We sell air tools to car repair shops and have no small tool for cutting exhausts, body sheet and seized bolts. We need a hand-held pneumatic cut-off tool that drives a thin abrasive wheel.

1. It takes reinforced wheels of 75 to 76 mm diameter, 1.6 mm thick, with a 9.53 mm bore, marked for 25,000 rpm. The clamping faces follow ANSI B7.1: at least a quarter of the wheel's diameter.
2. A new wheel cuts at least 12 mm deep, also in work that runs back alongside the tool. The tool withstands a 50 N push on the wheel's edge.
3. Shop air is 6.2 bar, at times 8.3 bar. Free speed is at least 16,000 rpm at 6.2 bar and never reaches the wheel's limit at 8.3 bar.
4. Customers' hoses end in male nipples, mostly G 1/4, some 1/4 NPT.
5. It works in one hand. The grip, with its control held on, is no more than 55 mm across, and the control needs no more than 20 N.
6. It cannot start by accident: with its lock on, a 50 N squeeze leaves it off. Let go, it shuts itself off, even with the hose disconnected.
7. The user can turn the speed down for thin sheet.
8. A guard covers at least 160° of the wheel and stops the pieces of a burst wheel. The user can set its angle, and a wheel that rubs it must not loosen it.
9. No longer than 210 mm and no heavier than 1.0 kg, without the hose.
10. Exhaust air blows neither on the work nor on the hand. The tool lives in grinding dust and runs on oiled air.
11. We plan 20,000 a year, as a middle-priced tool: cost matters, but it must last in daily trade use.

The maker builds small metal air tools. It cuts parallel threads only.

## Design

**What the cut asks of the tool**

1. A 50 N push with a cutting friction of about 0.4 drags the rim with 20 N. At 37.5 mm radius that is 0.75 N m, so I size the motor for about 0.8 N m.
2. The same push bends the spindle, because the wheel stands 58.5 mm in front of the front bearing's centre. With 49 mm between the bearings, the front one carries 50 × 107.5 / 49 = 110 N.

**Wheel straight on the motor's shaft**

3. The motor lies in the grip and turns the wheel directly. An angle head would move the hand out of line with the wheel, but two 20 mm steel bevels with 10 mm faces weigh about 50 g, before their bearings and casing. Only about 0.1 kg of the mass limit is free, so the straight layout wins.
4. The body is 40 mm across with a 32 mm motor bore, which leaves a 4 mm wall. The squeezed lever brings the grip to 49.3 mm.

**A vane motor in 32 mm**

5. The rotor is 21.84 mm across and 35.9 mm long. It turns in a 25 mm bore set 1.5 mm off centre. Swept volume is about π(14² − 10.92²) × 35.9, less the four vanes: 8 cm³ a turn. Ideal torque at 6.2 bar is 0.62 × 8 / 2π = 0.8 N m.
6. Rotor and cylinder are case-hardened 16MnCr5, ground where they run. The vanes are phenolic laminate. Two sintered steel plates close the ends and hold the bearings: 696 behind, 608 in front.
7. The rotor is 0.1 mm shorter than the cylinder. A collar between rotor and front bearing, graded by length, splits this into 0.05 mm at each end.

**Holding the speed under the wheel's limit**

8. A governor would keep more power under load, but it adds moving pieces and adjustment to a middle-priced tool. I meter the air instead. The rotor's end covers about a third of a 5 mm feed hole, and a 6.5 mm wide notch in the rear plate throttles the exhaust. The price is some power, and a speed that must be proved on samples.

**Air that shuts itself off**

9. An O-ring on the valve stem closes a 7 mm seat. Line pressure holds it shut with 38.5 mm² × 0.62 = 24 N. A spring of 0.9 mm wire, pressed 4.2 mm at about 4 N/mm, adds 17 N. That beats the O-ring drag, estimated at 11 N, with the hose off.
10. A push button on the stem would need about 60 N at 8.3 bar, three times the limit. A lever pivoted 9 mm from the stem's axis and reaching 73 mm meets the round stem end at a slant, with an arm of about 11 mm. That brings the force down to about 9 N at its tip and 16 N at 41.5 mm from the pivot. A pivot 12.5 mm from the axis would ask for 19 N at the same spot, and the latch's spring would take that past 20 N. The pivot's hole keeps 2 mm of wall to the valve bore.
11. A latch stands between lever and housing with 0.3 mm to spare. Adding the play at both pins, a squeezed lever moves up to about 0.45 mm at the stem, where it has 0.6 mm of free play. Tipped forward, the latch folds flat, and the lever then opens the valve by 1.85 mm. The lip that keeps the seat's O-ring on the stem is only 0.4 mm thick, which leaves about 20 mm² open. A lip of 0.8 mm would leave 14 mm², hardly more than the 13 mm² of the feed hole.
12. The regulator is a brass cup in the same cross bore, so it needs no bore of its own. Turning its 6 mm port by about 55° takes it off the 6 mm inlet passage.

**Wheel, guard and threads that stay tight**

13. The arbor screws onto the rotor's nose and is centred by a ground register. The weakest section is the nose's 6.6 mm thread relief: 50 N × 49.9 mm / 28.2 mm³ = 88 MPa in bending, on top of about 180 MPa from tightening. The core of this steel yields at about 600 MPa. That covers a single push. As the shaft turns, the bending reverses, and the relief is drawn with sharp corners: its fatigue strength must be worked out before release, and the corners rounded if it falls short.
14. Arbor and flange grip the wheel on equal rings, 12.5 to 19.1 mm across. A quarter of 76 mm is 19.0 mm.
15. The wheel turns anticlockwise seen from its end. Right-hand threads on arbor and wheel screw therefore tighten under load. Lock ring and guard nut are left-handed, so a dragged guard tightens them.
16. The guard is a half bell of 1.8 mm steel with a closed front, clamped on the housing's end face.

**Making 20,000 a year**

- Housing: die-cast A380, bored, threaded and polished. A solid 40 × 109 mm slug is 137 cm³ and the motor bore alone removes 54 cm³, so casting saves much cutting and also forms the exhaust duct. It asks for at least 1.3° of draft on the cores and flutes that release along the pull.
- End plates: sintered with ports along the pressing axis; pockets bored, rims and faces ground.
- Rotor: turned, slots sawn, hardened below the thread, ground. Cylinder: turned from tube, bored off centre, ported, hardened, ground.
- Collar: turned and ground to length. Vanes: routed from ground laminate.
- Arbor (42CrMo4), flange, lock ring, guard nut, inlet and valve plug: turned from bar and blackened.
- Stem (303 stainless), valve bushing and regulator (brass): turned; the two brass pieces then get their side ports.
- Guard: deep drawn from DC01, pierced afterwards and chromed.
- Lever (S355) and latch (DC01): 1.5 mm sheet from progressive dies, plated.
- Muffler cap: moulded in PA6-GF30.
- Both springs: coiled from wire.
- Bought: bearings, O-rings, spring pins, M6 × 12 screw, wheel, inlet strainer, dust plug, NPT adapter.

**Building it from the valve outwards**

1. Press the valve bushing in from the plug side, up to its collar. Add stem, spring, then regulator and plug together; tighten to 5 N m.
2. On the rotor put collar, front plate with its pin, front bearing and arbor (10 N m). Add vanes, cylinder, rear plate, rear bearing and pin. If the rotor rubs, change the collar.
3. Slide the motor in and turn it with a rod in the front plate until the rear pin drops into its socket. Tighten the lock ring to 30 N m.
4. Fit guard and nut together, 25 N m.
5. Press the strainer into the inlet, down to the floor of its threaded hole. Fit muffler cap and inlet, 12 N m.
6. Pin latch and spring to the lever, and the lever to the housing.
7. Test for leaks, lock-off and speed. Fit wheel, flange, screw (5 N m) and dust plug.

**Check against the brief**

1. Wheel: met at nominal sizes. A 76 mm wheel has 2.7 mm to the guard, and the clamping rings reach 19.1 mm. That is only 0.1 mm over the quarter, so the 19.5 mm diameters of arbor and flange and their edge chamfers need close limits, which the model doesn't set yet.
2. Depth: met, 14.5 mm beside the guard's base with a new 75 mm wheel and the guard open away from the lever, as drawn. Over the squeezed lever only 37.5 − 29.3 = 8 mm is left, so the instructions must rule out that setting for such work. The 50 N push: met for a single push, 88 + 180 = 268 MPa against 600 MPa; fatigue is open, as in decision 13. Real stall torque is estimated at 0.6 N m, so the wheel would stall at about 40 N of feed. The buyer must be asked whether that is enough; more takes a motor with a larger swept volume.
3. Speed: to be tested. Estimates are 17,000 to 20,000 rpm at 6.2 bar and about 20,000 at 8.3 bar. The notch's width is the adjustment.
4. Hose: G 1/4 met. 1/4 NPT met with an adapter: it is a taper thread, so we buy in an adapter to G 1/4 and pack it for those customers. It may add 26 mm at most to the tool's length, which is 184 mm without the dust plug: 184 + 26 = 210 mm. It may weigh 0.1 kg at most.
5. Grip: met, 49.3 mm. Effort: to be tested. At 8.3 bar the valve asks for 60 × 11 / 41.5 = 16 N at 41.5 mm from the lever's pivot. The latch's spring, of 0.5 mm wire, presses the latch's foot on the housing with about 2.8 N, 44 mm from the pivot, and so adds 2.8 × 44 / 41.5 = 3 N: 19 N in all. Wire of 0.6 mm would add twice as much and pass 20 N. The margin is small, the O-ring drag is an estimate and the near pivot costs valve travel, so effort, air flow and the latch's return must be tested.
6. Lock: to be tested with 50 N. At nominal sizes the stem's 0.6 mm of play covers the 0.45 mm of movement, but bending and tolerances use up part of the rest. Shut-off without air: to be tested, 17 N against an estimated 11 N.
7. Turning down: met, with a screwdriver.
8. Guard: met for cover, 180°, and for setting, though the nut needs a 30 × 4 pin spanner. Drag tightens the nut. Burst: to be tested.
9. Length: met, 186 mm with the dust plug. Mass: met, below 0.9 kg; the steel pieces take most of it.
10. Exhaust: met, it leaves at the tail. Dust: the arbor's head runs 8 mm deep in the lock ring with a 0.25 mm gap; to be tested. Grit can hold the valve open, so the inlet has a strainer of 0.25 mm gauze. Its 9 mm disc leaves about 24 mm² open, against 13 mm² at the feed hole. Finer dust passes, so users still need clean air. Oiled air: met, the NBR O-rings and the PA6 cap stand mineral oil. Silencing: missed. Noise harms hearing, so users need ear protection, and before release a felt must go into the tail's exhaust room. It lies across the whole exhaust, so its grade and thickness have to be worked out in trials. Felt and strainer both throttle the air, so the speed must be tested at 6.2 bar with them fitted, and at 8.3 bar without them, because the wheel runs faster if one is lost.
11. Cost: not costed; pieces and assembly must be priced before release. Choosing the collar is hand work on every motor that rubs. Daily use: not shown, an endurance run must give the wear of vanes, bearings and valve O-rings.

The model doesn't have the silencing felt yet.

design.py (build123d, millimetres) builds the pieces and their assembly, and ends with product, the parts list, where each made piece names the folder of its shop programs. Its other words: bodies: what moves as one, the first standing still; joins: how the copies of a body hold; joints: a tree, each at 0 in the pose drawn; after: joints that move first; holds_by: the pair that keeps a setting, or hand, or load; loose: taken away before the rest moves; stops: copies that meet at the end of a range; followers: pushed along until they touch; springs: their two ends; order: each copy with the way it comes from, and how far; show: about six seconds of the product at work; stands: false if it is held, hung or bolted down; comes_out: pulls right out; yearly: how many are made in a year; spec: the ratings, loads, sizes and flows of such a product; tolerances: datums, sizes and fits that matter, by piece. Part 1 of 2:

FILE: design.py
"""Inline pneumatic cut-off tool, 3 inch. It is drawn upright, inlet down, with the lever toward +x."""
from math import acos, asin, atan2, cos, degrees, hypot, radians, sin, sqrt, tan

from build123d import *


SHEET = 1.5  # lever and latch
EDGE, LEAD = 0.3, 0.7  # chamfers on plain edges and on thread starts
RUNNING = 0.05  # play of the valve parts, off the shaft
FINE, RELIEF_W, RELIEF_DROP = 1, 2, 1.4  # pitch of the metric threads and their relief grooves

# Housing
BODY_D, TAIL_Z, MOUTH_Z, BODY_EDGE = 40, 21, 130, 0.5
FLUTES, FLUTE_PITCH, FLUTE_W, FLUTE_DEPTH, FLUTE_SLOPE, FLUTE_TOP, FLUTE_ARC = 6, 5, 2, 0.8, 42, 124.5, 18
BADGE_D, BADGE_Z, LABEL_X, LABEL_H, RECESS, RECESS_EDGE = 25.5, 54.5, 15.3, 19.5, 0.5, 0.4
FLATS_AF, FLATS_H, FLATS_RAMP = 36, 14.5, 1.5
POCKET_R, POCKET_X, POCKET_Z, POCKET_Y = 13, 24, 42, 8.5  # room for the lever's ears
PIVOT_BOSS_D = 7  # wall round the lever pin, behind the ears
VALVE_Z, BOSS_X, BOSS_H, BOSS_D, BOSS_FOOT_D = 52.5, 20.4, 3, 14, 19
TAIL_BORE, TAIL_DEPTH, DUCT_D, DUCT_X, VALVE_WEB = 31.5, 5, 31, 9.2, 17.6  # cored exhaust room
CORE_X, CORE_T, CORE_W, CORE_L, FAR_CORE_L, CORE_ROUND, CORE_DRAFT = 11, 4, 12, 16, 34, 1.5, 1.3  # cored pockets in the tail
MOTOR_D, FLOOR_Z, MOUTH_THREAD, MOUTH_DEPTH = 32, 63, 34, 10.5  # motor bore, M34x1 left hand
WELL_D, WELL_DEPTH = 13, 1  # clears the rear bearing's inner ring
TAIL_THREAD, TAIL_TAP, TAIL_DRILL, TAIL_GLAND_D, PORT_D = 12, 16, 17.7, 12.9, 6  # M12x1 for the inlet, its O-ring and its port into the valve
FEED_D, FEED_X = 5, 11.5  # passage from the valve to the motor
SPOT_D, SPOT_X, GLAND_D, GLAND_L = 18, -16.5, 14.4, 2.2  # seat of the valve plug and its O-ring
VALVE_BORE, VALVE_TAP, SHOULDER_X, BUSH_BORE = 13, 9.5, 7, 11  # cross bore
KEY_D, KEY_L, KEY_R, KEY_ANGLE, KEY_OUT, KEY_SOCKET, KEY_ROOM = 2, 16, 13.5, -30, 3, 3, 1  # two ISO 8752 pins key the motor
KEY_HOLE, KEY_SUNK = 2.6, 4  # the cylinder clears their free size of 2.4; the hole over the front one takes a rod

# Inlet, muffler cap and dust plug
DUST_D, DUST_T = 16, 2
DUST_L, DUST_WALL = 6, 1.5
INLET_AF, INLET_NOSE_D, INLET_NOSE_L, INLET_TURN = 17, 16, 2, 18
HEX_L, INLET_BORE, INLET_COLLAR_D, INLET_GRIP = 15, 7, 16, 14.5  # the collar seats on the housing
PIPE_D, PIPE_PITCH, PIPE_DRILL, PIPE_L, PIPE_DRILL_L = 13.157, 1.337, 11.8, 12, 14.5  # G 1/4 to ISO 228-1; the nipple's washer seals on the nose
STRAINER_BORE, STRAINER_L = 9, 2  # the strainer's rim, pressed in below the thread; its gauze is not drawn
INLET_SEAT = TAIL_Z + TAIL_DEPTH - DUST_T
INLET_L = INLET_SEAT + INLET_GRIP
CAP_D, CAP_END_D, CAP_H, CAP_ROUND = 25, 24, 10, 1.4
CAP_BORE, CAP_FLANGE_D, CAP_GATE_X, CAP_WALL, CAP_DRAFT = 20.2, 31.2, 15, 2, 0.3  # draft on the diameter
CAP_RIBS, CAP_RIB_R, CAP_RIB = 8, 8.2, (2.8, 1.5)  # the exhaust leaves between the ribs
CAP_Z = TAIL_Z - CAP_H
CAP_SEAT, CAP_TOP = DUST_T + HEX_L - CAP_Z, CAP_H + TAIL_DEPTH

# Throttle valve and regulator
CORD, GROOVE_W, SHANK_RING, SEAT_RING, CUP_RING, INLET_RING, PLUG_RING = 1.5, 2, 3.5, 4.5, 5, 10.5, 12  # O-rings: cord, groove and bores
PLUG_THREAD, PLUG_L, PLUG_HEAD_D, PLUG_HEAD, PLUG_BORE, PLUG_SLOT = 14, 8, 17, 2.5, 7.5, (2, 1.5)  # M14x1
CUP_L, CUP_BORE, CUP_FLOOR, STUB_L, CUP_SLOT = 13.6, 10.5, 4, 8.6, (1.5, 1.5)  # the stub ends below the plug's slot
SPRING_POCKET, SPRING_FLOOR = 8.5, 1.5
SPRING_D, SPRING_WIRE, SPRING_COILS, SPRING_FREE = 8, 0.9, 4, 14.2  # shuts the valve against the O-ring's drag with the hose off
BUSH_D, BUSH_L, BUSH_ROUND = BUSH_BORE + 0.04, 15.6, 2  # press fit
BUSH_COLLAR_D, BUSH_COLLAR, SEAT_D, STEM_BORE, GALLERY_D, CROSS_D = 12.7, 1.5, 7, 6, 9, 4.5
BUSH_PORT, PORT_RELIEF_D, PORT_RAMP = FEED_X - SHOULDER_X, 6.8, 1.2
HEAD_X, HEAD_D, HEAD_T, PILOT_D, PILOT_L = 4.5, 8, 1.5, 5.8, 2.5  # stem's head and spring pilot
SEAT_RING_AT, LIP_AT, WAIST_D, WAIST, SHANK_RING_AT, CUP_RING_AT = 0.65, 1.6, 3, (2, 12), 14.8, -4
STEM_D, CUP_D, STUB_D = STEM_BORE - RUNNING, VALVE_BORE - RUNNING, PLUG_BORE - 2 * RUNNING
CUP_X = SPOT_X + PLUG_L
SPRING_X = CUP_X + SPRING_FLOOR
SPRING_L = HEAD_X - HEAD_T - SPRING_X

# Vane motor
STACK_D = MOTOR_D - 0.01  # plates and cylinder slip into the housing
CYLINDER_L, CYLINDER_BORE, OFFSET, SEAL_ANGLE = 36, 25, 1.5, -45  # the bore is nearest the rotor at this angle
JET_D = 5  # the rear plate's feed hole meters the air by the part of its mouth that the rotor's end leaves open
SCALLOP_D, SCALLOP_R, SCALLOP_L, SCALLOP_ARC = 6, 11, 10, 40  # inlet pocket
VENTS, VENT_PITCH, VENT_W, VENT_FLOOR, VENT_Z = 3, 7, 3, 9.5, 16  # exhaust slots
DUCT_R, DUCT_ARC, DUCT_L, DUCT_ROUND = 14.1, 55, 26, 1  # relief about the bore that leads the exhaust back along the cylinder
NOTCH_W, NOTCH_Y, NOTCH_ROUND = 6.5, 10.6, 1  # the rear plate's notch throttles the exhaust to hold the rated speed, and vents the chambers up to the sealing line
REAR_BEARING, FRONT_BEARING = (6, 8.9, 15, 5), (8, 12.5, 22, 7)  # 696, 608: bore, inner ring, outside, width
REAR_T, REAR_POCKET, REAR_HOLE, REAR_FLOAT = 9, 6, 8.2, 0.5
LIFT_R, LIFT_W, LIFT_DEPTH, LIFT_ARC = 6.2, 2.2, 1.2, 120  # groove that feeds air under the vanes
FRONT_T, FRONT_WEB, FRONT_HOLE, FRONT_RELIEF_D, FRONT_RELIEF = 10, 3.5, 11.3, 18.5, 0.5
GAP, SEAL_GAP = 0.05, 0.08  # at the rotor's ends, and along the sealing line, where the fits of the stack add up
ROTOR_D, ROTOR_L = CYLINDER_BORE - 2 * (OFFSET + SEAL_GAP), CYLINDER_L - 2 * GAP
REAR_JOURNAL, FRONT_JOURNAL = REAR_BEARING[0] + 0.005, FRONT_BEARING[0] + 0.005  # k5
REAR_JOURNAL_L, FRONT_JOURNAL_L, UNDERCUT_W, UNDERCUT = 8.7, 9.7, 1.1, 0.4
ABUTMENT_D, ABUTMENT_L = 7.6, REAR_T + GAP - REAR_FLOAT - REAR_BEARING[3]  # the rear bearing is pressed up to this shoulder
NOSE_THREAD, NOSE_L, REGISTER_D, REGISTER_L = 8, 27.5, 7.98, 6  # M8x1, and the ground register that centres the arbor's 8 H7
REGISTER_END = ROTOR_L + FRONT_JOURNAL_L + REGISTER_L
VANES, SLOT_W, SLOT_ROOT = 4, 1.6, 4.5
VANE_L, VANE_H, VANE_END, VANE_T = 35.85, 6.2, 5.2, 1.5
COLLAR_D, COLLAR_BORE, COLLAR_L = 11, 8.05, FRONT_WEB + GAP  # graded by length to set the rotor's end clearance
REAR_KEY_DEPTH, FRONT_KEY_DEPTH = KEY_L - KEY_OUT - REAR_T + KEY_ROOM, KEY_L + KEY_SUNK - FRONT_T + KEY_ROOM
CYLINDER_Z = FLOOR_Z + REAR_T
FRONT_Z = CYLINDER_Z + CYLINDER_L
CLAMP_Z = FRONT_Z + FRONT_WEB + FRONT_BEARING[3]

# Wheel, arbor and guard
WHEEL_D, WHEEL_T, WHEEL_BORE, WHEEL_Z = 75, 1.6, 9.53, 172.7  # sold as 3 x 1/16 x 3/8 inch, type 41
ARBOR_D, NECK_D, NECK_L, NECK_ROUND, SPIGOT_D, SPIGOT_L = 19.5, 12, 20, 1.2, 9.45, 1.3
ARBOR_AF, ARBOR_FLAT_Z, ARBOR_FLAT_L, ARBOR_TAP, ARBOR_DRILL = 14, 36, 12, 13, 16  # for a 14 mm spanner
ARBOR_L = WHEEL_Z - CLAMP_Z
LAND_BORE, LAND_EDGE, ARBOR_RELIEF = 12.5, 0.2, 0.5  # arbor and flange bear on equal rings, over a quarter of the wheel across (ANSI B7.1)
FLANGE_T, FLANGE_HOLE, FLANGE_RELIEF = 5, 6.4, 1  # alike on both faces; the relief clears the spigot with wheels down to 0.8
SCREW_D, SCREW_L, SCREW_HEAD_D, SCREW_KEY = 6, 12, 10, 5  # ISO 4762
RING_BORE, RING_BODY, RING_NECK, RING_NECK_TOP = 20, 9.3, 28, 21.5  # M28x1 left-hand neck for the guard nut
RING_L, RING_END_D, RING_AF, RING_FLAT_L = 28, 26.5, 24, 6
NUT_AF, NUT_H, NUT_TURN = 36, 9.5, 2
NUT_HOLE, NUT_HOLE_L, NUT_HOLE_R = 4.2, 5, 30 / sqrt(3)  # a 30 x 4 pin spanner takes two holes from the guard's open side
NUT_RELIEF_D, NUT_RELIEF = 33, 0.5  # the nut bears over the housing's wall
GUARD_R, GUARD_H, GUARD_T, CONE_H, CONE_R, BASE_R, GUARD_ROUNDS = 42.5, 56, 1.8, 34, 27, 23, (5, 8, 6)
GUARD_HOLE, GUARD_NOTCH = RING_NECK + 0.3, 26  # the notch lets the key reach the wheel screw

# Lever and latch; on the lever, z runs from the pivot to the tip and x points away from the housing
PIVOT_X, PIVOT_Z, PIVOT_D, PIVOT_L, PIVOT_HOLE = 16, 43.5, 3, 24, 3.7  # ISO 8752 spring pin; the lever clears its free size of 3.5
LATCH_PIN_D, LATCH_PIN_L, LATCH_HOLE = 2.5, 22, 3.1  # ISO 8752 spring pin; the latch clears its free size of 2.9
LEVER_REST, LEVER_UNDER, LEVER_TIP, TIP_L = 18, 6.6, 73, 11
LEVER_LIFT, STEM_PLAY = 2, 0.6  # the lever can rise to let the latch up, and latched it is clear of the stem
LEVER_HEEL = (PIVOT_X + LEVER_UNDER * cos(radians(LEVER_REST + LEVER_LIFT)) - BODY_D / 2) / sin(radians(LEVER_REST + LEVER_LIFT))  # ends that rise on the housing
SPINE_W, CROWN_R, CROWN_ANGLE, SHOULDER_W, EAR_BEND_R = 5, 11.2, 21, 1.65, 1.2
EAR_DEPTH, EAR_TOE, EAR_FRONT, EAR_ROUNDS = 3.8, 6.3, 10.6, (6, 10)
LATCH_AT, LATCH_UP, LUG_W, LUG_END = 53, 3.2, 7, 0.3
LATCH_FOOT, FOOT_R, LATCH_TAB, TAB_R, LATCH_STOP = Vector(-13.4, 0.7), 1.7, Vector(8.5, -0.4), 3.8, 82
LATCH_SLOT_AT, LATCH_SLOT_L, LATCH_SLOT_W = 50.55, 15, 1.9  # its rear end stops the standing latch just past centre
COIL_WIRE, COIL_R, COIL_TURNS, COIL_PITCH, COIL_PRELOAD = 0.5, 1.95, 8, 0.65, 70  # double torsion spring; the latch starts to tip at 1.5 N
COIL_LEG, COIL_IN, HOOK_LEG, COIL_OUT, HOOK_R, HOOK_L, HOOK_SEAT_R = 8, 73.39, 5.3, 212, 0.8, 1.8, 0.8  # its bridge lies in a notch of the latch

UP, DOWN = (Align.CENTER, Align.CENTER, Align.MIN), (Align.CENTER, Align.CENTER, Align.MAX)


def polar(radius, angle):
    return Vector(radius, 0).rotate(Axis.Z, angle)


def touching_lever(radius, z, angle):
    """x of the centre of a round at height z that touches the lever's underside."""
    return PIVOT_X + (LEVER_UNDER - radius) / cos(radians(angle)) + (z - PIVOT_Z) * tan(radians(angle))


def vane_tip(angle):
    """How far from the axis a vane at this angle meets the cylinder's bore."""
    centre = polar(-OFFSET, SEAL_ANGLE - angle)
    return centre.X + sqrt((CYLINDER_BORE / 2) ** 2 - (abs(centre.Y) + VANE_T / 2) ** 2)


def drill_point(d):
    return d / 2 / tan(radians(70))


STEM_L = touching_lever(STEM_D / 2, VALVE_Z, LEVER_REST) + STEM_D / 2 - STEM_PLAY - HEAD_X
BORE_AT, KEY_AT = polar(-OFFSET, SEAL_ANGLE), polar(KEY_R, KEY_ANGLE)
HOOK_AT = polar(COIL_R, COIL_OUT - 90) + polar(HOOK_LEG + HOOK_R, COIL_OUT)
VENT_ANGLE = SEAL_ANGLE - 90
VANE_ANGLES = [SEAL_ANGLE + 360 / VANES * k for k in range(VANES)]
CROWN_END = Vector(LEVER_UNDER - CROWN_R, SPINE_W / 2) + polar(CROWN_R, CROWN_ANGLE)
LEVER_EDGE = CROWN_END + polar(SHOULDER_W, CROWN_ANGLE + 90)
EAR_ROOT = LEVER_EDGE - polar(EAR_BEND_R, CROWN_ANGLE) + (0, EAR_BEND_R)
LATCH_SPAN = LATCH_TAB - LATCH_FOOT
LATCH_SLANT, LATCH_FLARE = degrees(atan2(LATCH_SPAN.Y, LATCH_SPAN.X)), degrees(acos((FOOT_R - TAB_R) / LATCH_SPAN.length))
FOLDED_X = BODY_D / 2 + FOOT_R + LATCH_FOOT.dot(polar(1, LATCH_SLANT + LATCH_FLARE))  # of its pin when the latch lies flat on the housing and stops the lever
LEVER_SWING = LEVER_REST + degrees(atan2(LATCH_UP, LATCH_AT) - asin((FOLDED_X - PIVOT_X) / hypot(LATCH_UP, LATCH_AT)))
LATCH_FOLD = 180 - LATCH_SLANT - LATCH_FLARE - LEVER_SWING
ON_VALVE = Pos(0, 0, VALVE_Z) * Rot(0, 90, 0)
ON_LEVER = Pos(PIVOT_X, 0, PIVOT_Z) * Rot(0, LEVER_REST, 0)
ON_LATCH = Pos((ON_LEVER * Pos(LATCH_UP, 0, LATCH_AT)).position) * Rot(90, 0, 0)


def outline(corners, plane=Plane.XZ):
    """A face through corners (x, y), or (x, y, radius) where one is rounded."""
    with BuildSketch(plane) as sketch:
        Polygon(*[corner[:2] for corner in corners], align=None)
        for x, y, radius in (corner for corner in corners if len(corner) == 3):
            fillet(sketch.vertices().sort_by_distance((x, y))[0], radius)
    return sketch.sketch


def turned(*corners):
    """The half section between the axis and corners (diameter, z)."""
    return outline([(0, corners[0][1]), *[(d / 2, *rest) for d, *rest in corners if d], (0, corners[-1][1])])


def tapped(thread, drill, tap_depth, drill_depth, z=0, way=1):
    """The half section of a blind tapped hole."""
    steps = [(thread, 0), (thread, tap_depth), (drill, tap_depth), (drill, drill_depth), (0, drill_depth + drill_point(drill))]
    return turned(*[(d, z + way * depth) for d, depth in steps])


def gland(d, z):
    """The corners (diameter, z) of a counterbore for an O-ring, with its lead-in."""
    return [(d + 2 * EDGE, z), (d, z + EDGE), (d, z + GLAND_L)]


def housing_outside(stock=0):
    """The solid grip with all that the die halves form on it, longer by stock at both ends."""
    with BuildPart() as grip:
        with Locations((0, 0, TAIL_Z - stock)):
            Cylinder(BODY_D / 2, MOUTH_Z - TAIL_Z + 2 * stock, rotation=(0, 0, 180), align=UP)
        with BuildSketch(Plane.XZ):  # badge and label recesses
            with Locations((0, BADGE_Z)):
                Circle(BADGE_D / 2)
            with Locations((LABEL_X, FLUTE_TOP - RECESS_EDGE)):
                Rectangle(BODY_D, LABEL_H, align=(Align.MIN, Align.MAX))
        extrude(amount=BODY_D, both=True, mode=Mode.SUBTRACT)
        with Locations((0, 0, TAIL_Z)):
            Cylinder(BODY_D / 2 - RECESS, MOUTH_Z - TAIL_Z, align=UP)
        chamfer(grip.faces().sort_by(SortBy.AREA)[-1].inner_wires().edges(), RECESS_EDGE)
        with Locations(ON_VALVE * Pos(0, 0, BOSS_X)):
            Cone(BOSS_FOOT_D / 2, BOSS_D / 2, BOSS_H, align=DOWN)
        for side in (-1, 1):  # the far side mirrors the near one
            for x in (FLUTE_PITCH * (k - (FLUTES - 1) / 2) for k in range(FLUTES)):  # flutes end on an arc round the badge
                out = polar(1, side * degrees(acos(2 * x / BODY_D)))
                low, high = BADGE_Z + sqrt(FLUTE_ARC**2 - x**2) - FLUTE_W / 2, FLUTE_TOP - FLUTE_DEPTH
                with BuildSketch(Plane(out * (BODY_D / 2 - FLUTE_DEPTH) + (0, 0, (low + high) / 2), (0, 0, 1), out)):
                    SlotOverall(high - low, FLUTE_W / abs(out.Y))
                extrude(amount=2 * FLUTE_DEPTH, taper=-FLUTE_SLOPE, mode=Mode.SUBTRACT)
            with Locations(Plane((POCKET_X, side * POCKET_Y, POCKET_Z), (1, 0, 0), (0, side, 0))):
                Cone(POCKET_R, POCKET_R * (1 + tan(radians(CORE_DRAFT))), POCKET_R, align=UP, mode=Mode.SUBTRACT)
            with Locations(Plane((PIVOT_X, 0, PIVOT_Z), (-1, 0, 0), (0, side, 0))):
                Cone(PIVOT_BOSS_D / 2 + POCKET_Y * tan(radians(CORE_DRAFT)), PIVOT_BOSS_D / 2, POCKET_Y, align=UP)
            flat, top, beyond = side * FLATS_AF / 2, TAIL_Z + FLATS_H, side * (BODY_D - FLATS_AF / 2)
            spanner_flat = outline([(flat, 0), (flat, top), (beyond, top + 2 * FLATS_RAMP), (beyond, 0)], Plane.YZ)
            extrude(spanner_flat, BODY_D, both=True, mode=Mode.SUBTRACT)
    return grip.part


def exhaust_room():
    """The cored room: the duct from the motor past the valve, and a recess in the tail with three pockets that even the walls and damp the pulses."""
    base = Plane.XY.offset(TAIL_Z + TAIL_DEPTH)
    with BuildPart() as room:
        with BuildSketch(base):
            Circle(TAIL_BORE / 2)
        extrude(amount=-TAIL_DEPTH - 1, taper=-CORE_DRAFT)
        with BuildSketch(base) as sides:
            Circle(DUCT_D / 2)
            Rectangle(BODY_D, VALVE_WEB, mode=Mode.SUBTRACT)
            split(bisect_by=Plane.YZ.offset(DUCT_X), keep=Keep.BOTTOM)
            fillet(sides.vertices(), CORE_ROUND)
        extrude(amount=FLOOR_Z + 1 - base.origin.Z, taper=CORE_DRAFT)
        with Locations(base.offset(FAR_CORE_L)):
            Box(BODY_D, BODY_D, BODY_D, align=(Align.CENTER, Align.MIN, Align.MIN), mode=Mode.SUBTRACT)
        fillet(room.edges(Select.LAST).group_by(Axis.Z)[-1], CORE_ROUND / 3)
        with BuildSketch(base):
            with PolarLocations(CORE_X, 2):
                RectangleRounded(CORE_T, CORE_W, CORE_ROUND)
        extrude(amount=CORE_L, taper=CORE_DRAFT)
        fillet(room.edges(Select.LAST).group_by(Axis.Z)[-1], CORE_ROUND / 2)
    return room.part


def floor_holes():
    """The cored well, feed passage and key socket in the floor of the motor bore."""
    slope = tan(radians(2 * CORE_DRAFT))
    with BuildPart() as holes:
        for at, d, depth in ((Vector(), WELL_D, WELL_DEPTH), (Vector(FEED_X, 0), FEED_D, FLOOR_Z - VALVE_Z - GALLERY_D / 2), (KEY_AT, KEY_SOCKET, KEY_OUT + KEY_ROOM)):
            with Locations(at + (0, 0, FLOOR_Z - depth)):
                Cone(d / 2, d / 2 + (depth + 1) * slope, depth + 1, align=UP)
    return holes.part

def make_housing():
    thread_end, relief_d = MOUTH_Z - MOUTH_DEPTH, MOUTH_THREAD + EDGE
    cross_bore = turned((SPOT_D, -BODY_D), (SPOT_D, SPOT_X), *gland(GLAND_D, SPOT_X), (PLUG_THREAD, SPOT_X + GLAND_L), (PLUG_THREAD, SPOT_X + VALVE_TAP),
                        (VALVE_BORE, SPOT_X + VALVE_TAP), (VALVE_BORE, SHOULDER_X), (BUSH_BORE, SHOULDER_X), (BUSH_BORE, BODY_D))
    with BuildPart() as housing:
        add(housing_outside())
        add([exhaust_room(), floor_holes()], mode=Mode.SUBTRACT)
        for z, way in ((TAIL_Z, 1), (MOUTH_Z, -1)):
            revolve(outline([(BODY_D / 2 - BODY_EDGE, z), (BODY_D / 2 + BODY_EDGE, z), (BODY_D / 2 + BODY_EDGE, z + 2 * way * BODY_EDGE)]), mode=Mode.SUBTRACT)
        revolve(turned((MOTOR_D, FLOOR_Z), (MOTOR_D, thread_end - RELIEF_W - EDGE), (MOTOR_D + 2 * EDGE, thread_end - RELIEF_W), (relief_d, thread_end - RELIEF_W),
                       (relief_d, thread_end), (MOUTH_THREAD, thread_end), (MOUTH_THREAD, MOUTH_Z)), mode=Mode.SUBTRACT)
        revolve(tapped(TAIL_THREAD, TAIL_THREAD - FINE, TAIL_TAP, TAIL_DRILL, TAIL_Z + TAIL_DEPTH), mode=Mode.SUBTRACT)
        revolve(turned(*gland(TAIL_GLAND_D, TAIL_Z + TAIL_DEPTH)), mode=Mode.SUBTRACT)
        Cylinder(PORT_D / 2, VALVE_Z, align=UP, mode=Mode.SUBTRACT)
        revolve(ON_VALVE * cross_bore, Axis(ON_VALVE), mode=Mode.SUBTRACT)
        with Locations((PIVOT_X, 0, PIVOT_Z)):
            Cylinder(PIVOT_D / 2, BODY_D, rotation=(90, 0, 0), mode=Mode.SUBTRACT)
    return housing.part

def make_inlet():
    corners = INLET_AF / cos(radians(30)) + EDGE
    with BuildPart() as inlet:
        revolve(turned((INLET_NOSE_D, 0), (corners, INLET_NOSE_L), (corners, HEX_L - LEAD), (corners - 2 * LEAD, HEX_L), (INLET_COLLAR_D, HEX_L),
                       (INLET_COLLAR_D, INLET_SEAT), (TAIL_THREAD, INLET_SEAT), (TAIL_THREAD, INLET_L - LEAD), (TAIL_THREAD - 2 * LEAD, INLET_L)))
        revolve(groove(INLET_RING, INLET_SEAT, INLET_SEAT + GLAND_L), mode=Mode.SUBTRACT)
        with BuildSketch():
            RegularPolygon(INLET_AF / 2, 6, major_radius=False)
        extrude(amount=INLET_L, mode=Mode.INTERSECT)
        revolve(tapped(PIPE_D, PIPE_DRILL, PIPE_L, PIPE_DRILL_L), mode=Mode.SUBTRACT)
        Cylinder(INLET_BORE / 2, INLET_L, align=UP, mode=Mode.SUBTRACT)
    return inlet.part


def make_muffler_cap():
    """A skirt on ribs, which stand between the inlet's hexagon and the housing."""
    top = CAP_H + CAP_WALL
    with BuildPart() as cap:
        revolve(turned((CAP_END_D, 0, CAP_ROUND), (CAP_D, CAP_H), (CAP_FLANGE_D, CAP_H), (CAP_FLANGE_D, top)))
        revolve(turned((CAP_BORE + CAP_DRAFT, 0), (CAP_BORE, CAP_SEAT), (CAP_BORE + 2 * CAP_DRAFT, top)), mode=Mode.SUBTRACT)
        with BuildSketch(Plane.XY.offset(CAP_SEAT)):
            with PolarLocations(CAP_RIB_R, CAP_RIBS):
                Rectangle(*CAP_RIB, align=(Align.MIN, Align.CENTER))
        extrude(amount=CAP_TOP - CAP_SEAT, taper=1)
        split(bisect_by=Plane.YZ.offset(CAP_GATE_X), keep=Keep.BOTTOM)  # flat for the gate's scar
    return cap.part


def port_relief():
    """The bushing's bore widens at the cross hole, whose edge would nick the stem's O-ring."""
    low, high = BUSH_PORT - CROSS_D / 2, BUSH_PORT + CROSS_D / 2
    return [(STEM_BORE, low - PORT_RAMP), (PORT_RELIEF_D, low - 0.1), (PORT_RELIEF_D, high + 0.1), (STEM_BORE, high + PORT_RAMP)]


def make_valve_bushing():
    with BuildPart() as bushing:
        revolve(turned((BUSH_COLLAR_D, -BUSH_COLLAR), (BUSH_COLLAR_D, 0), (BUSH_D, 0), (BUSH_D, BUSH_L, BUSH_ROUND)))
        revolve(groove(GALLERY_D, BUSH_PORT - FEED_D / 2, BUSH_PORT + FEED_D / 2), mode=Mode.SUBTRACT)
        revolve(turned((SEAT_D, -BUSH_COLLAR), (STEM_BORE, (SEAT_D - STEM_BORE) / 2 - BUSH_COLLAR), *port_relief(), (STEM_BORE, BUSH_L)), mode=Mode.SUBTRACT)
        with Locations((0, 0, BUSH_PORT)):
            Cylinder(CROSS_D / 2, BUSH_D, rotation=(0, 90, 0), mode=Mode.SUBTRACT)
    return bushing.part


def groove(d, low, high):
    """The half section of a groove down to diameter d."""
    return outline([(d / 2, low), (BODY_D, low), (BODY_D, high), (d / 2, high)])


def make_valve_stem():
    """From the spring: pilot, head, seat ring, the waist that passes the air, shank ring, and the tip under the lever."""
    with BuildPart() as stem:
        revolve(turned((PILOT_D, -HEAD_T - PILOT_L), (PILOT_D, -HEAD_T), (HEAD_D, -HEAD_T), (HEAD_D, 0), (STEM_D, 0), (STEM_D, STEM_L - STEM_D / 2)))
        with Locations((0, 0, STEM_L - STEM_D / 2)):
            Sphere(STEM_D / 2, arc_size1=0, align=UP)
        for sizes in ((SEAT_RING, 0, LIP_AT), (WAIST_D, *WAIST), (SHANK_RING, SHANK_RING_AT - GROOVE_W / 2, SHANK_RING_AT + GROOVE_W / 2)):
            revolve(groove(*sizes), mode=Mode.SUBTRACT)
    return stem.part


def make_regulator():
    with BuildPart() as regulator:
        revolve(turned((STUB_D - 2 * EDGE, -STUB_L), (STUB_D, EDGE - STUB_L), (STUB_D, 0), (CUP_D, 0), (CUP_D, CUP_L - EDGE), (CUP_D - 2 * EDGE, CUP_L)))
        revolve(turned((SPRING_POCKET, SPRING_FLOOR), (SPRING_POCKET, CUP_FLOOR), (CUP_BORE, CUP_FLOOR), (CUP_BORE, CUP_L)), mode=Mode.SUBTRACT)
        revolve(groove(CUP_RING, CUP_RING_AT - GROOVE_W / 2, CUP_RING_AT + GROOVE_W / 2), mode=Mode.SUBTRACT)
        with Locations((0, 0, -CUP_X)):  # side port, over the inlet when fully open
            Cylinder(PORT_D / 2, CUP_D, rotation=(0, 90, 0), align=UP, mode=Mode.SUBTRACT)
        with Locations((0, 0, -STUB_L)):  # screwdriver slot, in line with the port
            Box(CUP_D, *CUP_SLOT, align=UP, mode=Mode.SUBTRACT)
    return regulator.part


def make_valve_plug():
    with BuildPart() as plug:
        revolve(turned((PLUG_HEAD_D - 2 * LEAD, -PLUG_HEAD), (PLUG_HEAD_D, LEAD - PLUG_HEAD), (PLUG_HEAD_D, 0), (PLUG_RING, 0), (PLUG_RING, GLAND_L),
                       (PLUG_THREAD, GLAND_L), (PLUG_THREAD, PLUG_L - LEAD), (PLUG_THREAD - 2 * LEAD, PLUG_L)))
        revolve(turned((PLUG_BORE, -PLUG_HEAD), (PLUG_BORE, PLUG_L - LEAD), (PLUG_BORE + 2 * LEAD * tan(radians(30)), PLUG_L)), mode=Mode.SUBTRACT)
        with Locations((0, 0, -PLUG_HEAD)):
            Box(SPOT_D, *PLUG_SLOT, align=UP, mode=Mode.SUBTRACT)
    return plug.part


def make_rear_plate():
    with BuildPart() as plate:
        revolve(turned((STACK_D - 2 * LEAD, 0), (STACK_D, LEAD), (STACK_D, REAR_T)))
        revolve(turned((REAR_BEARING[2] + 2 * EDGE, 0), (REAR_BEARING[2], EDGE), (REAR_BEARING[2], REAR_POCKET), (REAR_HOLE, REAR_POCKET), (REAR_HOLE, REAR_T)), mode=Mode.SUBTRACT)
        with BuildSketch():
            with Locations((FEED_X, 0)):
                Circle(JET_D / 2)
            with Locations(KEY_AT):
                Circle(KEY_D / 2)
            with Locations((0, -NOTCH_Y)):
                RectangleRounded(NOTCH_W, MOTOR_D, NOTCH_ROUND, align=(Align.CENTER, Align.MAX))
        extrude(amount=REAR_T, mode=Mode.SUBTRACT)
        add(lift_groove(), mode=Mode.SUBTRACT)
    return plate.part


def lift_groove():
    with BuildPart() as channel:
        with BuildSketch(Plane.XY.offset(REAR_T - LIFT_DEPTH)):
            SlotArc(Edge.make_circle(LIFT_R, start_angle=0, end_angle=LIFT_ARC), LIFT_W)
            with Locations((LIFT_R, 0)):
                Rectangle(FEED_X - LIFT_R, LIFT_W, align=(Align.MIN, Align.CENTER))
        extrude(amount=2 * LIFT_DEPTH)
    return channel.part


def make_front_plate():
    with BuildPart() as plate:
        Cylinder(STACK_D / 2, FRONT_T, align=UP)
        revolve(turned((FRONT_HOLE, 0), (FRONT_HOLE, FRONT_WEB - FRONT_RELIEF), (FRONT_RELIEF_D, FRONT_WEB - FRONT_RELIEF), (FRONT_RELIEF_D, FRONT_WEB),
                       (FRONT_BEARING[2], FRONT_WEB), (FRONT_BEARING[2], FRONT_T - EDGE), (FRONT_BEARING[2] + 2 * EDGE, FRONT_T)), mode=Mode.SUBTRACT)
        with Locations(KEY_AT):
            Hole(KEY_D / 2)
    return plate.part


def make_cylinder():
    """Offset bore, inlet pocket, a pin hole in each end, and exhaust slots that open into a relief on the outside."""
    corner, flank = Vector(DUCT_R / cos(radians(DUCT_ARC / 2)), 0), polar(MOTOR_D, 90 + DUCT_ARC / 2)
    with BuildPart() as relief:
        extrude(outline([(corner.X, 0, DUCT_R), (corner.X + flank.X, -flank.Y), (BODY_D, 0), (corner.X + flank.X, flank.Y)],
                        Plane(BORE_AT, polar(1, VENT_ANGLE + DUCT_ARC / 2))), DUCT_L)
        fillet(relief.edges().group_by(Axis.Z)[-1], DUCT_ROUND)
    with BuildPart() as cylinder:
        Cylinder(STACK_D / 2, CYLINDER_L, align=UP)
        chamfer(cylinder.edges().filter_by(GeomType.CIRCLE), EDGE)
        for at, d, depth, align in ((BORE_AT, CYLINDER_BORE, CYLINDER_L, UP), (KEY_AT, KEY_HOLE, REAR_KEY_DEPTH, UP), (KEY_AT + (0, 0, CYLINDER_L), KEY_HOLE, FRONT_KEY_DEPTH, DOWN)):
            with Locations(at):
                Cylinder(d / 2, depth, align=align, mode=Mode.SUBTRACT)
        with BuildSketch():
            SlotArc(Edge.make_circle(SCALLOP_R, start_angle=0, end_angle=SCALLOP_ARC), SCALLOP_D)
        extrude(amount=SCALLOP_L, mode=Mode.SUBTRACT)
        add(relief.part, mode=Mode.SUBTRACT)
        with BuildSketch(Plane(polar(VENT_FLOOR, VENT_ANGLE) + (0, 0, VENT_Z), (0, 0, 1), polar(1, VENT_ANGLE))):
            with GridLocations(VENT_PITCH, 0, VENTS, 1):
                Rectangle(VENT_W, MOTOR_D)
        extrude(amount=MOTOR_D, mode=Mode.SUBTRACT)
    return cylinder.part


def make_rotor():
    journal_end, tip = ROTOR_L + FRONT_JOURNAL_L, ROTOR_L + NOSE_L
    with BuildPart() as rotor:
        revolve(turned((REAR_JOURNAL - 2 * EDGE, -REAR_JOURNAL_L), (REAR_JOURNAL, EDGE - REAR_JOURNAL_L), (REAR_JOURNAL, -ABUTMENT_L), (ABUTMENT_D, -ABUTMENT_L), (ABUTMENT_D, 0),
                       (ROTOR_D, 0), (ROTOR_D, ROTOR_L), (FRONT_JOURNAL, ROTOR_L), (FRONT_JOURNAL, journal_end), (REGISTER_D, journal_end), (REGISTER_D, REGISTER_END),
                       (NOSE_THREAD, REGISTER_END + RELIEF_W), (NOSE_THREAD, tip - LEAD), (NOSE_THREAD - 2 * LEAD, tip)))
        revolve(groove(REAR_JOURNAL - UNDERCUT, -ABUTMENT_L - UNDERCUT_W, -ABUTMENT_L), mode=Mode.SUBTRACT)
        revolve(groove(FRONT_JOURNAL - UNDERCUT, ROTOR_L, ROTOR_L + UNDERCUT_W), mode=Mode.SUBTRACT)
        revolve(groove(NOSE_THREAD - RELIEF_DROP, REGISTER_END, REGISTER_END + RELIEF_W), mode=Mode.SUBTRACT)
        with PolarLocations(SLOT_ROOT, VANES):
            Box(ROTOR_D, SLOT_W, ROTOR_L, align=(Align.MIN, Align.CENTER, Align.MIN), mode=Mode.SUBTRACT)
    return rotor.part


def make_vane():
    """Its sealing edge lies on the x axis."""
    with BuildPart() as vane:
        with BuildSketch():
            with BuildLine():
                sides = Polyline((-VANE_L / 2, VANE_END), (-VANE_L / 2, 0), (VANE_L / 2, 0), (VANE_L / 2, VANE_END))
                ThreePointArc(sides @ 1, (0, VANE_H), sides @ 0)
            make_face()
        extrude(amount=VANE_T / 2, both=True)
    return vane.part


def tube(d, bore, length):
    with BuildPart() as sleeve:
        Cylinder(d / 2, length, align=UP)
        Hole(bore / 2)
    return sleeve.part


def make_rotor_collar():
    return tube(COLLAR_D, COLLAR_BORE, COLLAR_L)


def make_valve_spring():
    return tube(SPRING_D, SPRING_D - 2 * SPRING_WIRE, SPRING_L)  # a coil, at its fitted length


def make_arbor():
    """It clamps the front bearing's inner ring, and its head fills the lock ring's mouth against grit. Both threads tighten under the cutting load."""
    with BuildPart() as arbor:
        revolve(turned((NECK_D, 0), (NECK_D, NECK_L, NECK_ROUND), (ARBOR_D - 2 * EDGE, NECK_L), (ARBOR_D, NECK_L + EDGE), (ARBOR_D, ARBOR_L - LAND_EDGE),
                       (ARBOR_D - 2 * LAND_EDGE, ARBOR_L), (LAND_BORE, ARBOR_L), (LAND_BORE, ARBOR_L - ARBOR_RELIEF), (SPIGOT_D, ARBOR_L - ARBOR_RELIEF),
                       (SPIGOT_D, ARBOR_L + SPIGOT_L - EDGE), (SPIGOT_D - 2 * EDGE, ARBOR_L + SPIGOT_L)))
        revolve(tapped(NOSE_THREAD, NOSE_THREAD - FINE, REGISTER_L + ARBOR_TAP, REGISTER_L + ARBOR_DRILL), mode=Mode.SUBTRACT)
        chamfer(arbor.faces().sort_by(Axis.Z)[0].inner_wires().edges(), EDGE)
        revolve(tapped(SCREW_D, SCREW_D - FINE, ARBOR_TAP, ARBOR_DRILL, ARBOR_L + SPIGOT_L, -1), mode=Mode.SUBTRACT)
        with Locations((0, 0, ARBOR_FLAT_Z)), PolarLocations(ARBOR_AF / 2, 2):
            Box(ARBOR_D, ARBOR_D, ARBOR_FLAT_L, align=(Align.MIN, Align.CENTER, Align.MIN), mode=Mode.SUBTRACT)
    return arbor.part


def make_wheel_flange():
    with BuildPart() as flange:
        Cylinder(ARBOR_D / 2, FLANGE_T, align=UP)
        chamfer(flange.edges().filter_by(GeomType.CIRCLE), LAND_EDGE)
        with Locations((0, 0, 0), (0, 0, FLANGE_T - FLANGE_RELIEF)):
            Cylinder(LAND_BORE / 2, FLANGE_RELIEF, align=UP, mode=Mode.SUBTRACT)
        Hole(FLANGE_HOLE / 2)
    return flange.part


def make_lock_ring():
    """It presses the motor onto its floor by the front bearing's outer ring. Both threads are left-handed: a wheel that drags the guard tightens them."""
    with BuildPart() as ring:
        revolve(turned((MOUTH_THREAD - 2 * LEAD, 0), (MOUTH_THREAD, LEAD), (MOUTH_THREAD, RING_BODY - LEAD), (MOUTH_THREAD - 2 * LEAD, RING_BODY), (RING_NECK, RING_BODY),
                       (RING_NECK, RING_NECK_TOP - LEAD), (RING_END_D, RING_NECK_TOP), (RING_END_D, RING_L - EDGE), (RING_END_D - 2 * EDGE, RING_L)))
        revolve(groove(RING_NECK - RELIEF_DROP, RING_BODY, RING_BODY + RELIEF_W), mode=Mode.SUBTRACT)
        Hole(RING_BORE / 2)
        with Locations((0, 0, RING_L)), PolarLocations(RING_AF / 2, 6):
            Box(RING_NECK, RING_NECK, RING_FLAT_L, align=(Align.MIN, Align.CENTER, Align.MAX), mode=Mode.SUBTRACT)
    return ring.part


def make_guard_nut():
    corners = NUT_AF / cos(radians(30)) + EDGE
    with BuildPart() as nut:
        with BuildSketch():
            RegularPolygon(NUT_AF / 2, 6, major_radius=False)
        extrude(amount=NUT_H)
        revolve(turned((corners - 2 * LEAD, 0), (corners, LEAD), (corners, NUT_H - LEAD), (corners - 2 * LEAD, NUT_H)), mode=Mode.INTERSECT)
        Cylinder(NUT_RELIEF_D / 2, NUT_RELIEF, align=UP, mode=Mode.SUBTRACT)
        Hole(RING_NECK / 2)
        with Locations((0, 0, NUT_H)), PolarLocations(NUT_HOLE_R, 6):
            Hole(NUT_HOLE / 2, NUT_HOLE_L)
    return nut.part


def guard_section(inset=0):
    """The bell's open side, across y and z; inset by the sheet for its inside."""
    side = [(*corner, radius) for corner, radius in zip(((CONE_R, 0), (GUARD_R, CONE_H), (GUARD_R, GUARD_H)), GUARD_ROUNDS)]
    with BuildSketch(Plane.YZ) as section:
        add(outline(side + [(-y, *rest) for y, *rest in side[::-1]], Plane.XY))
        if inset:
            offset(amount=-inset)
    return section.sketch


def guard_bell(inset=0):
    with BuildPart() as bell:
        revolve(guard_section(inset).face().split(Plane.XZ), revolution_arc=180)
    return bell.part

def make_guard():
    with BuildPart() as guard:
        add(guard_bell())
        add(guard_bell(GUARD_T), mode=Mode.SUBTRACT)
        Cylinder(BASE_R, GUARD_T, align=UP)
        Cylinder(GUARD_HOLE / 2, GUARD_T, align=UP, mode=Mode.SUBTRACT)
        Hole(GUARD_NOTCH / 2)
    return guard.part


def lever_section(ears):
    """Across the crowned lever: the strip alone, or with both ears bent down."""
    with BuildSketch() as section:
        with BuildLine():
            edge = Line((LEVER_UNDER, 0), (LEVER_UNDER, SPINE_W / 2))
            edge = JernArc(edge @ 1, edge % 1, CROWN_R, CROWN_ANGLE)
            edge = Line(edge @ 1, LEVER_EDGE)
            if ears:
                edge = JernArc(edge @ 1, edge % 1, EAR_BEND_R, 90 - CROWN_ANGLE)
                Line(edge @ 1, (-EAR_DEPTH, EAR_ROOT.Y))
            offset(amount=SHEET, side=Side.RIGHT)
        make_face()
        mirror(about=Plane.XZ)
    return section.sketch


def lever_ears():
    """The corners (x, z, radius) of the pivot's ear and of the latch's, below the bend."""
    root, rear, front, lug_r = EAR_ROOT.X, LATCH_AT - LUG_W / 2, LATCH_AT + LUG_W / 2, LUG_W / 2 - EDGE
    return ([(root, -LEVER_HEEL), (-EAR_DEPTH, -LEVER_HEEL, EAR_ROUNDS[0]), (-EAR_DEPTH, EAR_TOE, EAR_ROUNDS[1]), (root, EAR_FRONT)],
            [(root, rear), (LUG_END, rear, lug_r), (LUG_END, front, lug_r), (root, front)])

def make_lever():
    top = LEVER_UNDER + 2 * SHEET
    with BuildPart() as lever:
        extrude(Pos(0, 0, -LEVER_HEEL) * lever_section(ears=True), LEVER_HEEL + LEVER_TIP, dir=(0, 0, 1))
        extrude([outline([(top, ear[0][1]), *ear, (top, ear[-1][1])]).face() for ear in lever_ears()], BODY_D, both=True, mode=Mode.INTERSECT)
        extrude(Pos(0, 0, -LEVER_HEEL) * lever_section(ears=False), LEVER_HEEL + LEVER_TIP, dir=(0, 0, 1))
        for x in (0, top):  # the round tip, cut square to the crown
            with BuildSketch(Plane.YZ.offset(x)):
                with Locations((0, LEVER_TIP - TIP_L - EDGE)):
                    Rectangle(BODY_D, 2 * TIP_L, align=(Align.CENTER, Align.MIN))
                    Ellipse(LEVER_EDGE.Y + RUNNING + (x - LEVER_EDGE.X) * tan(radians(CROWN_ANGLE)), TIP_L, mode=Mode.SUBTRACT)
        loft(mode=Mode.SUBTRACT)
        with Locations((LEVER_UNDER, 0, LATCH_SLOT_AT)):
            Box(top, LATCH_SLOT_W, LATCH_SLOT_L, align=UP, mode=Mode.SUBTRACT)
        for at, d in (((0, 0, 0), PIVOT_HOLE), ((LATCH_UP, 0, LATCH_AT), LATCH_PIN_D)):
            with Locations(at):
                Cylinder(d / 2, BODY_D, rotation=(90, 0, 0), mode=Mode.SUBTRACT)
    return lever.part


def make_latch():
    with BuildPart() as latch:
        with BuildSketch():
            with BuildLine():
                tab_end = CenterArc(LATCH_TAB, TAB_R, LATCH_SLANT - LATCH_FLARE, 2 * LATCH_FLARE)
                foot_end = CenterArc(LATCH_FOOT, FOOT_R, LATCH_SLANT + LATCH_FLARE, 360 - 2 * LATCH_FLARE)
                Line(tab_end @ 1, foot_end @ 0)
                Line(foot_end @ 1, tab_end @ 0)
            make_face()
            Circle(LATCH_HOLE / 2, mode=Mode.SUBTRACT)
            with Locations(HOOK_AT + polar(HOOK_SEAT_R - COIL_WIRE / 2, LATCH_SLANT - LATCH_FLARE)):
                Circle(HOOK_SEAT_R, mode=Mode.SUBTRACT)
        extrude(amount=SHEET / 2, both=True)
    return latch.part


def latch_spring_path():
    """One half: from the leg under the lever, round the pin, to the middle of the bridge behind the latch's foot."""
    height = (COIL_TURNS + (COIL_OUT - COIL_IN) / 360) * COIL_PITCH
    with BuildLine() as path:
        coil = Edge.make_helix(COIL_PITCH, height, COIL_R, (0, 0, -HOOK_L / 2 - HOOK_R - height)).rotate(Axis.Z, COIL_IN - 90)
        Line(coil @ 0 - polar(COIL_LEG, COIL_IN), coil @ 0)
        add(coil)
        leg = Line(coil @ 1, coil @ 1 + polar(HOOK_LEG, COIL_OUT))
        knee = TangentArc(leg @ 1, HOOK_AT - (0, 0, HOOK_L / 2), tangent=leg % 1)
        Line(knee @ 1, HOOK_AT)
    return path.wire()


def make_latch_spring():
    path = latch_spring_path()
    with BuildPart() as spring:
        with BuildSketch(Plane(path @ 0, z_dir=path % 0)):
            Circle(COIL_WIRE / 2)
        sweep(path=path, is_frenet=True)
        mirror(about=Plane.XY)
    return spring.part


def make_bearing(bore, inner, outside, width):
    return tube(inner, bore, width), tube(outside, inner + 0.5, width)  # balls and shields are drawn as part of the outer ring


def make_o_ring(bore):
    with BuildPart() as ring:
        Torus((bore + CORD) / 2, CORD / 2)  # drawn unsqueezed
    return ring.part


def make_spring_pin(d, length):
    with BuildPart() as pin:
        Cylinder(d / 2, length)
        chamfer(pin.edges().filter_by(GeomType.CIRCLE), d / 12)
        Hole(0.3 * d)  # at its fitted size, without the slit
    return pin.part


def make_wheel_screw():
    with BuildPart() as screw:
        revolve(turned((SCREW_D, -SCREW_L), (SCREW_D, 0), (SCREW_HEAD_D, 0), (SCREW_HEAD_D, SCREW_D)))
        with BuildSketch(Plane.XY.offset(SCREW_D)):
            RegularPolygon(SCREW_KEY / 2, 6, major_radius=False)
        extrude(amount=-SCREW_D / 2, mode=Mode.SUBTRACT)
    return screw.part


def make_dust_plug():
    with BuildPart() as plug:  # it sticks on the thread's crests, and is drawn at the thread's full diameter
        revolve(turned((DUST_D, 0, EDGE), (DUST_D, DUST_T), (PIPE_D, DUST_T), (PIPE_D, DUST_T + DUST_L, LEAD)))
        Cylinder(PIPE_D / 2 - DUST_WALL, DUST_T + DUST_L - DUST_WALL, align=UP, mode=Mode.SUBTRACT)
    return plug.part


def thread(d, pitch, start, end, male=False):
    start, end = ([0, 0, at] if isinstance(at, (int, float)) else at for at in (start, end))
    return {"male": male, "d": d, "pitch": pitch, "from": start, "to": end}


def made(folder, material, finish, *threads):
    return {"folder": folder, "material": material, "finish": finish, "threads": list(threads)}


def fit(d, z, size, position=None, centre=Vector()):
    """A close diameter at height z: its class, and the zone that holds its axis."""
    return {"at": centre + polar(d / 2, 75) + (0, 0, z), "size": size} | ({"position": position} if position else {})


def limits(*fits, length=None):
    """Close sizes of a piece: fits, of which the first centres it, and a length as (radius, z of the seat, z of the face, plus or minus)."""
    if not length:
        return {"features": list(fits)}
    radius, seat, face, band = length
    return {"datums": [polar(radius, 75) + (0, 0, seat), fits[0]["at"]], "features": [*fits, {"at": polar(radius, 75) + (0, 0, face), "place": band}]}


def put(copies, way, travel):
    return {"put": copies, "from": way, "travel": travel}


if __name__ == "__main__":
    vane, motor_pin = make_vane(), make_spring_pin(KEY_D, KEY_L)
    rear_inner, rear_outer = make_bearing(*REAR_BEARING)
    front_inner, front_outer = make_bearing(*FRONT_BEARING)
    assembly = Compound(children=[
        Location() * make_housing(),  # Housing-1
        Location((0, 0, DUST_T), INLET_TURN) * make_inlet(),  # Inlet bushing-1
        Location((0, 0, DUST_T + PIPE_DRILL_L - STRAINER_L)) * tube(PIPE_DRILL, STRAINER_BORE, STRAINER_L),  # Strainer-1
        Location((0, 0, DUST_T + INLET_SEAT + GLAND_L / 2)) * make_o_ring(INLET_RING),  # Inlet O-ring-1
        Location((0, 0, CAP_Z)) * make_muffler_cap(),  # Muffler cap-1
        Location() * make_dust_plug(),  # Dust plug-1
        ON_VALVE * Pos(Z=SHOULDER_X) * make_valve_bushing(),  # Valve bushing-1
        ON_VALVE * Pos(Z=HEAD_X) * make_valve_stem(),  # Valve stem-1
        ON_VALVE * Pos(Z=HEAD_X + SEAT_RING_AT) * make_o_ring(SEAT_RING),  # Seat O-ring-1
        ON_VALVE * Pos(Z=HEAD_X + SHANK_RING_AT) * make_o_ring(SHANK_RING),  # Shank O-ring-1
        ON_VALVE * Pos(Z=SPRING_X) * make_valve_spring(),  # Valve spring-1
        ON_VALVE * Pos(Z=CUP_X) * make_regulator(),  # Regulator-1
        ON_VALVE * Pos(Z=CUP_X + CUP_RING_AT) * make_o_ring(CUP_RING),  # Regulator O-ring-1
        ON_VALVE * Pos(Z=SPOT_X) * make_valve_plug(),  # Valve plug-1
        ON_VALVE * Pos(Z=SPOT_X + GLAND_L / 2) * make_o_ring(PLUG_RING),  # Plug O-ring-1
        Location((0, 0, FLOOR_Z)) * make_rear_plate(),  # Rear plate-1
        Location((0, 0, FLOOR_Z + REAR_FLOAT)) * rear_inner,  # Rear bearing inner ring-1
        Location((0, 0, FLOOR_Z + REAR_FLOAT)) * rear_outer,  # Rear bearing outer ring-1
        Location(KEY_AT + (0, 0, FLOOR_Z - KEY_OUT + KEY_L / 2)) * motor_pin,  # Motor pin-1
        Location((0, 0, CYLINDER_Z)) * make_cylinder(),  # Cylinder-1
        Location((0, 0, CYLINDER_Z + GAP), SEAL_ANGLE) * make_rotor(),  # Rotor-1
        *[Rot(Z=a) * Pos(vane_tip(a), 0, CYLINDER_Z + CYLINDER_L / 2) * Rot(90, 0, 90) * vane for a in VANE_ANGLES],  # Vane
        Location((0, 0, FRONT_Z - GAP)) * make_rotor_collar(),  # Rotor collar-1
        Location((0, 0, FRONT_Z)) * make_front_plate(),  # Front plate-1
        Location(KEY_AT + (0, 0, FRONT_Z + FRONT_T - KEY_SUNK - KEY_L / 2)) * motor_pin,  # Motor pin-2
        Location((0, 0, FRONT_Z + FRONT_WEB)) * front_inner,  # Front bearing inner ring-1
        Location((0, 0, FRONT_Z + FRONT_WEB)) * front_outer,  # Front bearing outer ring-1
        Location((0, 0, CLAMP_Z), 90) * make_arbor(),  # Arbor-1
        Location((0, 0, CLAMP_Z), 90) * make_lock_ring(),  # Lock ring-1
        Location((0, 0, MOUTH_Z)) * make_guard(),  # Guard-1
        Location((0, 0, MOUTH_Z + GUARD_T), NUT_TURN) * make_guard_nut(),  # Guard nut-1
        Location((0, 0, WHEEL_Z)) * tube(WHEEL_D, WHEEL_BORE, WHEEL_T),  # Cut-off wheel-1
        Location((0, 0, WHEEL_Z + WHEEL_T)) * make_wheel_flange(),  # Wheel flange-1
        Location((0, 0, WHEEL_Z + WHEEL_T + FLANGE_T - FLANGE_RELIEF)) * make_wheel_screw(),  # Wheel screw-1
        ON_LEVER * make_lever(),  # Lever-1
        Location((PIVOT_X, 0, PIVOT_Z), (90, 0, 0)) * make_spring_pin(PIVOT_D, PIVOT_L),  # Lever pin-1
        ON_LATCH * make_latch(),  # Latch-1
        ON_LATCH * make_latch_spring(),  # Latch spring-1
        ON_LATCH * make_spring_pin(LATCH_PIN_D, LATCH_PIN_L),  # Latch pin-1
    ])

FREE_CUTTING, CASE_STEEL, BLACK = "free-cutting steel 11SMnPb30", "case-hardening steel 16MnCr5", "blackened steel"
FRONT, REAR, LEVER_SIDE, PLUG_SIDE, NEAR = [0, 0, 1], [0, 0, -1], [1, 0, 0], [-1, 0, 0], [0, -1, 0]
STROKE = HEAD_X + STEM_L - STEM_D / 2 - touching_lever(STEM_D / 2, VALVE_Z, LEVER_REST - LEVER_SWING)
VANE_COPIES = [(f"vane {k}", f"Vane-{k}", angle) for k, angle in enumerate(VANE_ANGLES, 1)]

product = {
    "name": "Pneumatic cut-off tool, 3 inch",
    "yearly": 20000,
    "pieces": {
        "Housing": made("housing", "aluminium A380", "polished aluminium", thread(MOUTH_THREAD, FINE, MOUTH_Z, MOUTH_Z - MOUTH_DEPTH),
                        thread(TAIL_THREAD, FINE, TAIL_Z + TAIL_DEPTH + GLAND_L, TAIL_Z + TAIL_DEPTH + TAIL_TAP),
                        thread(PLUG_THREAD, FINE, [SPOT_X + GLAND_L, 0, VALVE_Z], [SPOT_X + VALVE_TAP, 0, VALVE_Z])),
        "Inlet bushing": made("inlet", FREE_CUTTING, BLACK, thread(PIPE_D, PIPE_PITCH, 0, PIPE_L), thread(TAIL_THREAD, FINE, INLET_L, INLET_SEAT + GLAND_L, True)),
        "Muffler cap": made("muffler_cap", "PA6-GF30", "black plastic"),
        "Valve bushing": made("valve_bushing", "brass C360", "blackened brass"),
        "Valve stem": made("valve_stem", "stainless steel 303", "stainless steel"),
        "Valve spring": made("valve_spring", "stainless spring steel 301", "stainless steel"),
        "Regulator": made("regulator", "brass C360", "brass"),
        "Valve plug": made("valve_plug", FREE_CUTTING, BLACK, thread(PLUG_THREAD, FINE, PLUG_L, GLAND_L, True)),
        "Rear plate": made("rear_plate", "sintered steel", "steel"),
        "Front plate": made("front_plate", "sintered steel", "steel"),
        "Cylinder": made("cylinder", CASE_STEEL, "steel"),
        "Rotor": made("rotor", CASE_STEEL, "steel", thread(NOSE_THREAD, FINE, ROTOR_L + NOSE_L, REGISTER_END + RELIEF_W, True)),
        "Vane": made("vane", "phenolic laminate", "#7a4a26 plastic"),
        "Rotor collar": made("rotor_collar", "steel C45", "steel"),
        "Arbor": made("arbor", "alloy steel 42CrMo4", BLACK, thread(NOSE_THREAD, FINE, REGISTER_L, REGISTER_L + ARBOR_TAP),
                      thread(SCREW_D, FINE, ARBOR_L + SPIGOT_L, ARBOR_L + SPIGOT_L - ARBOR_TAP)),
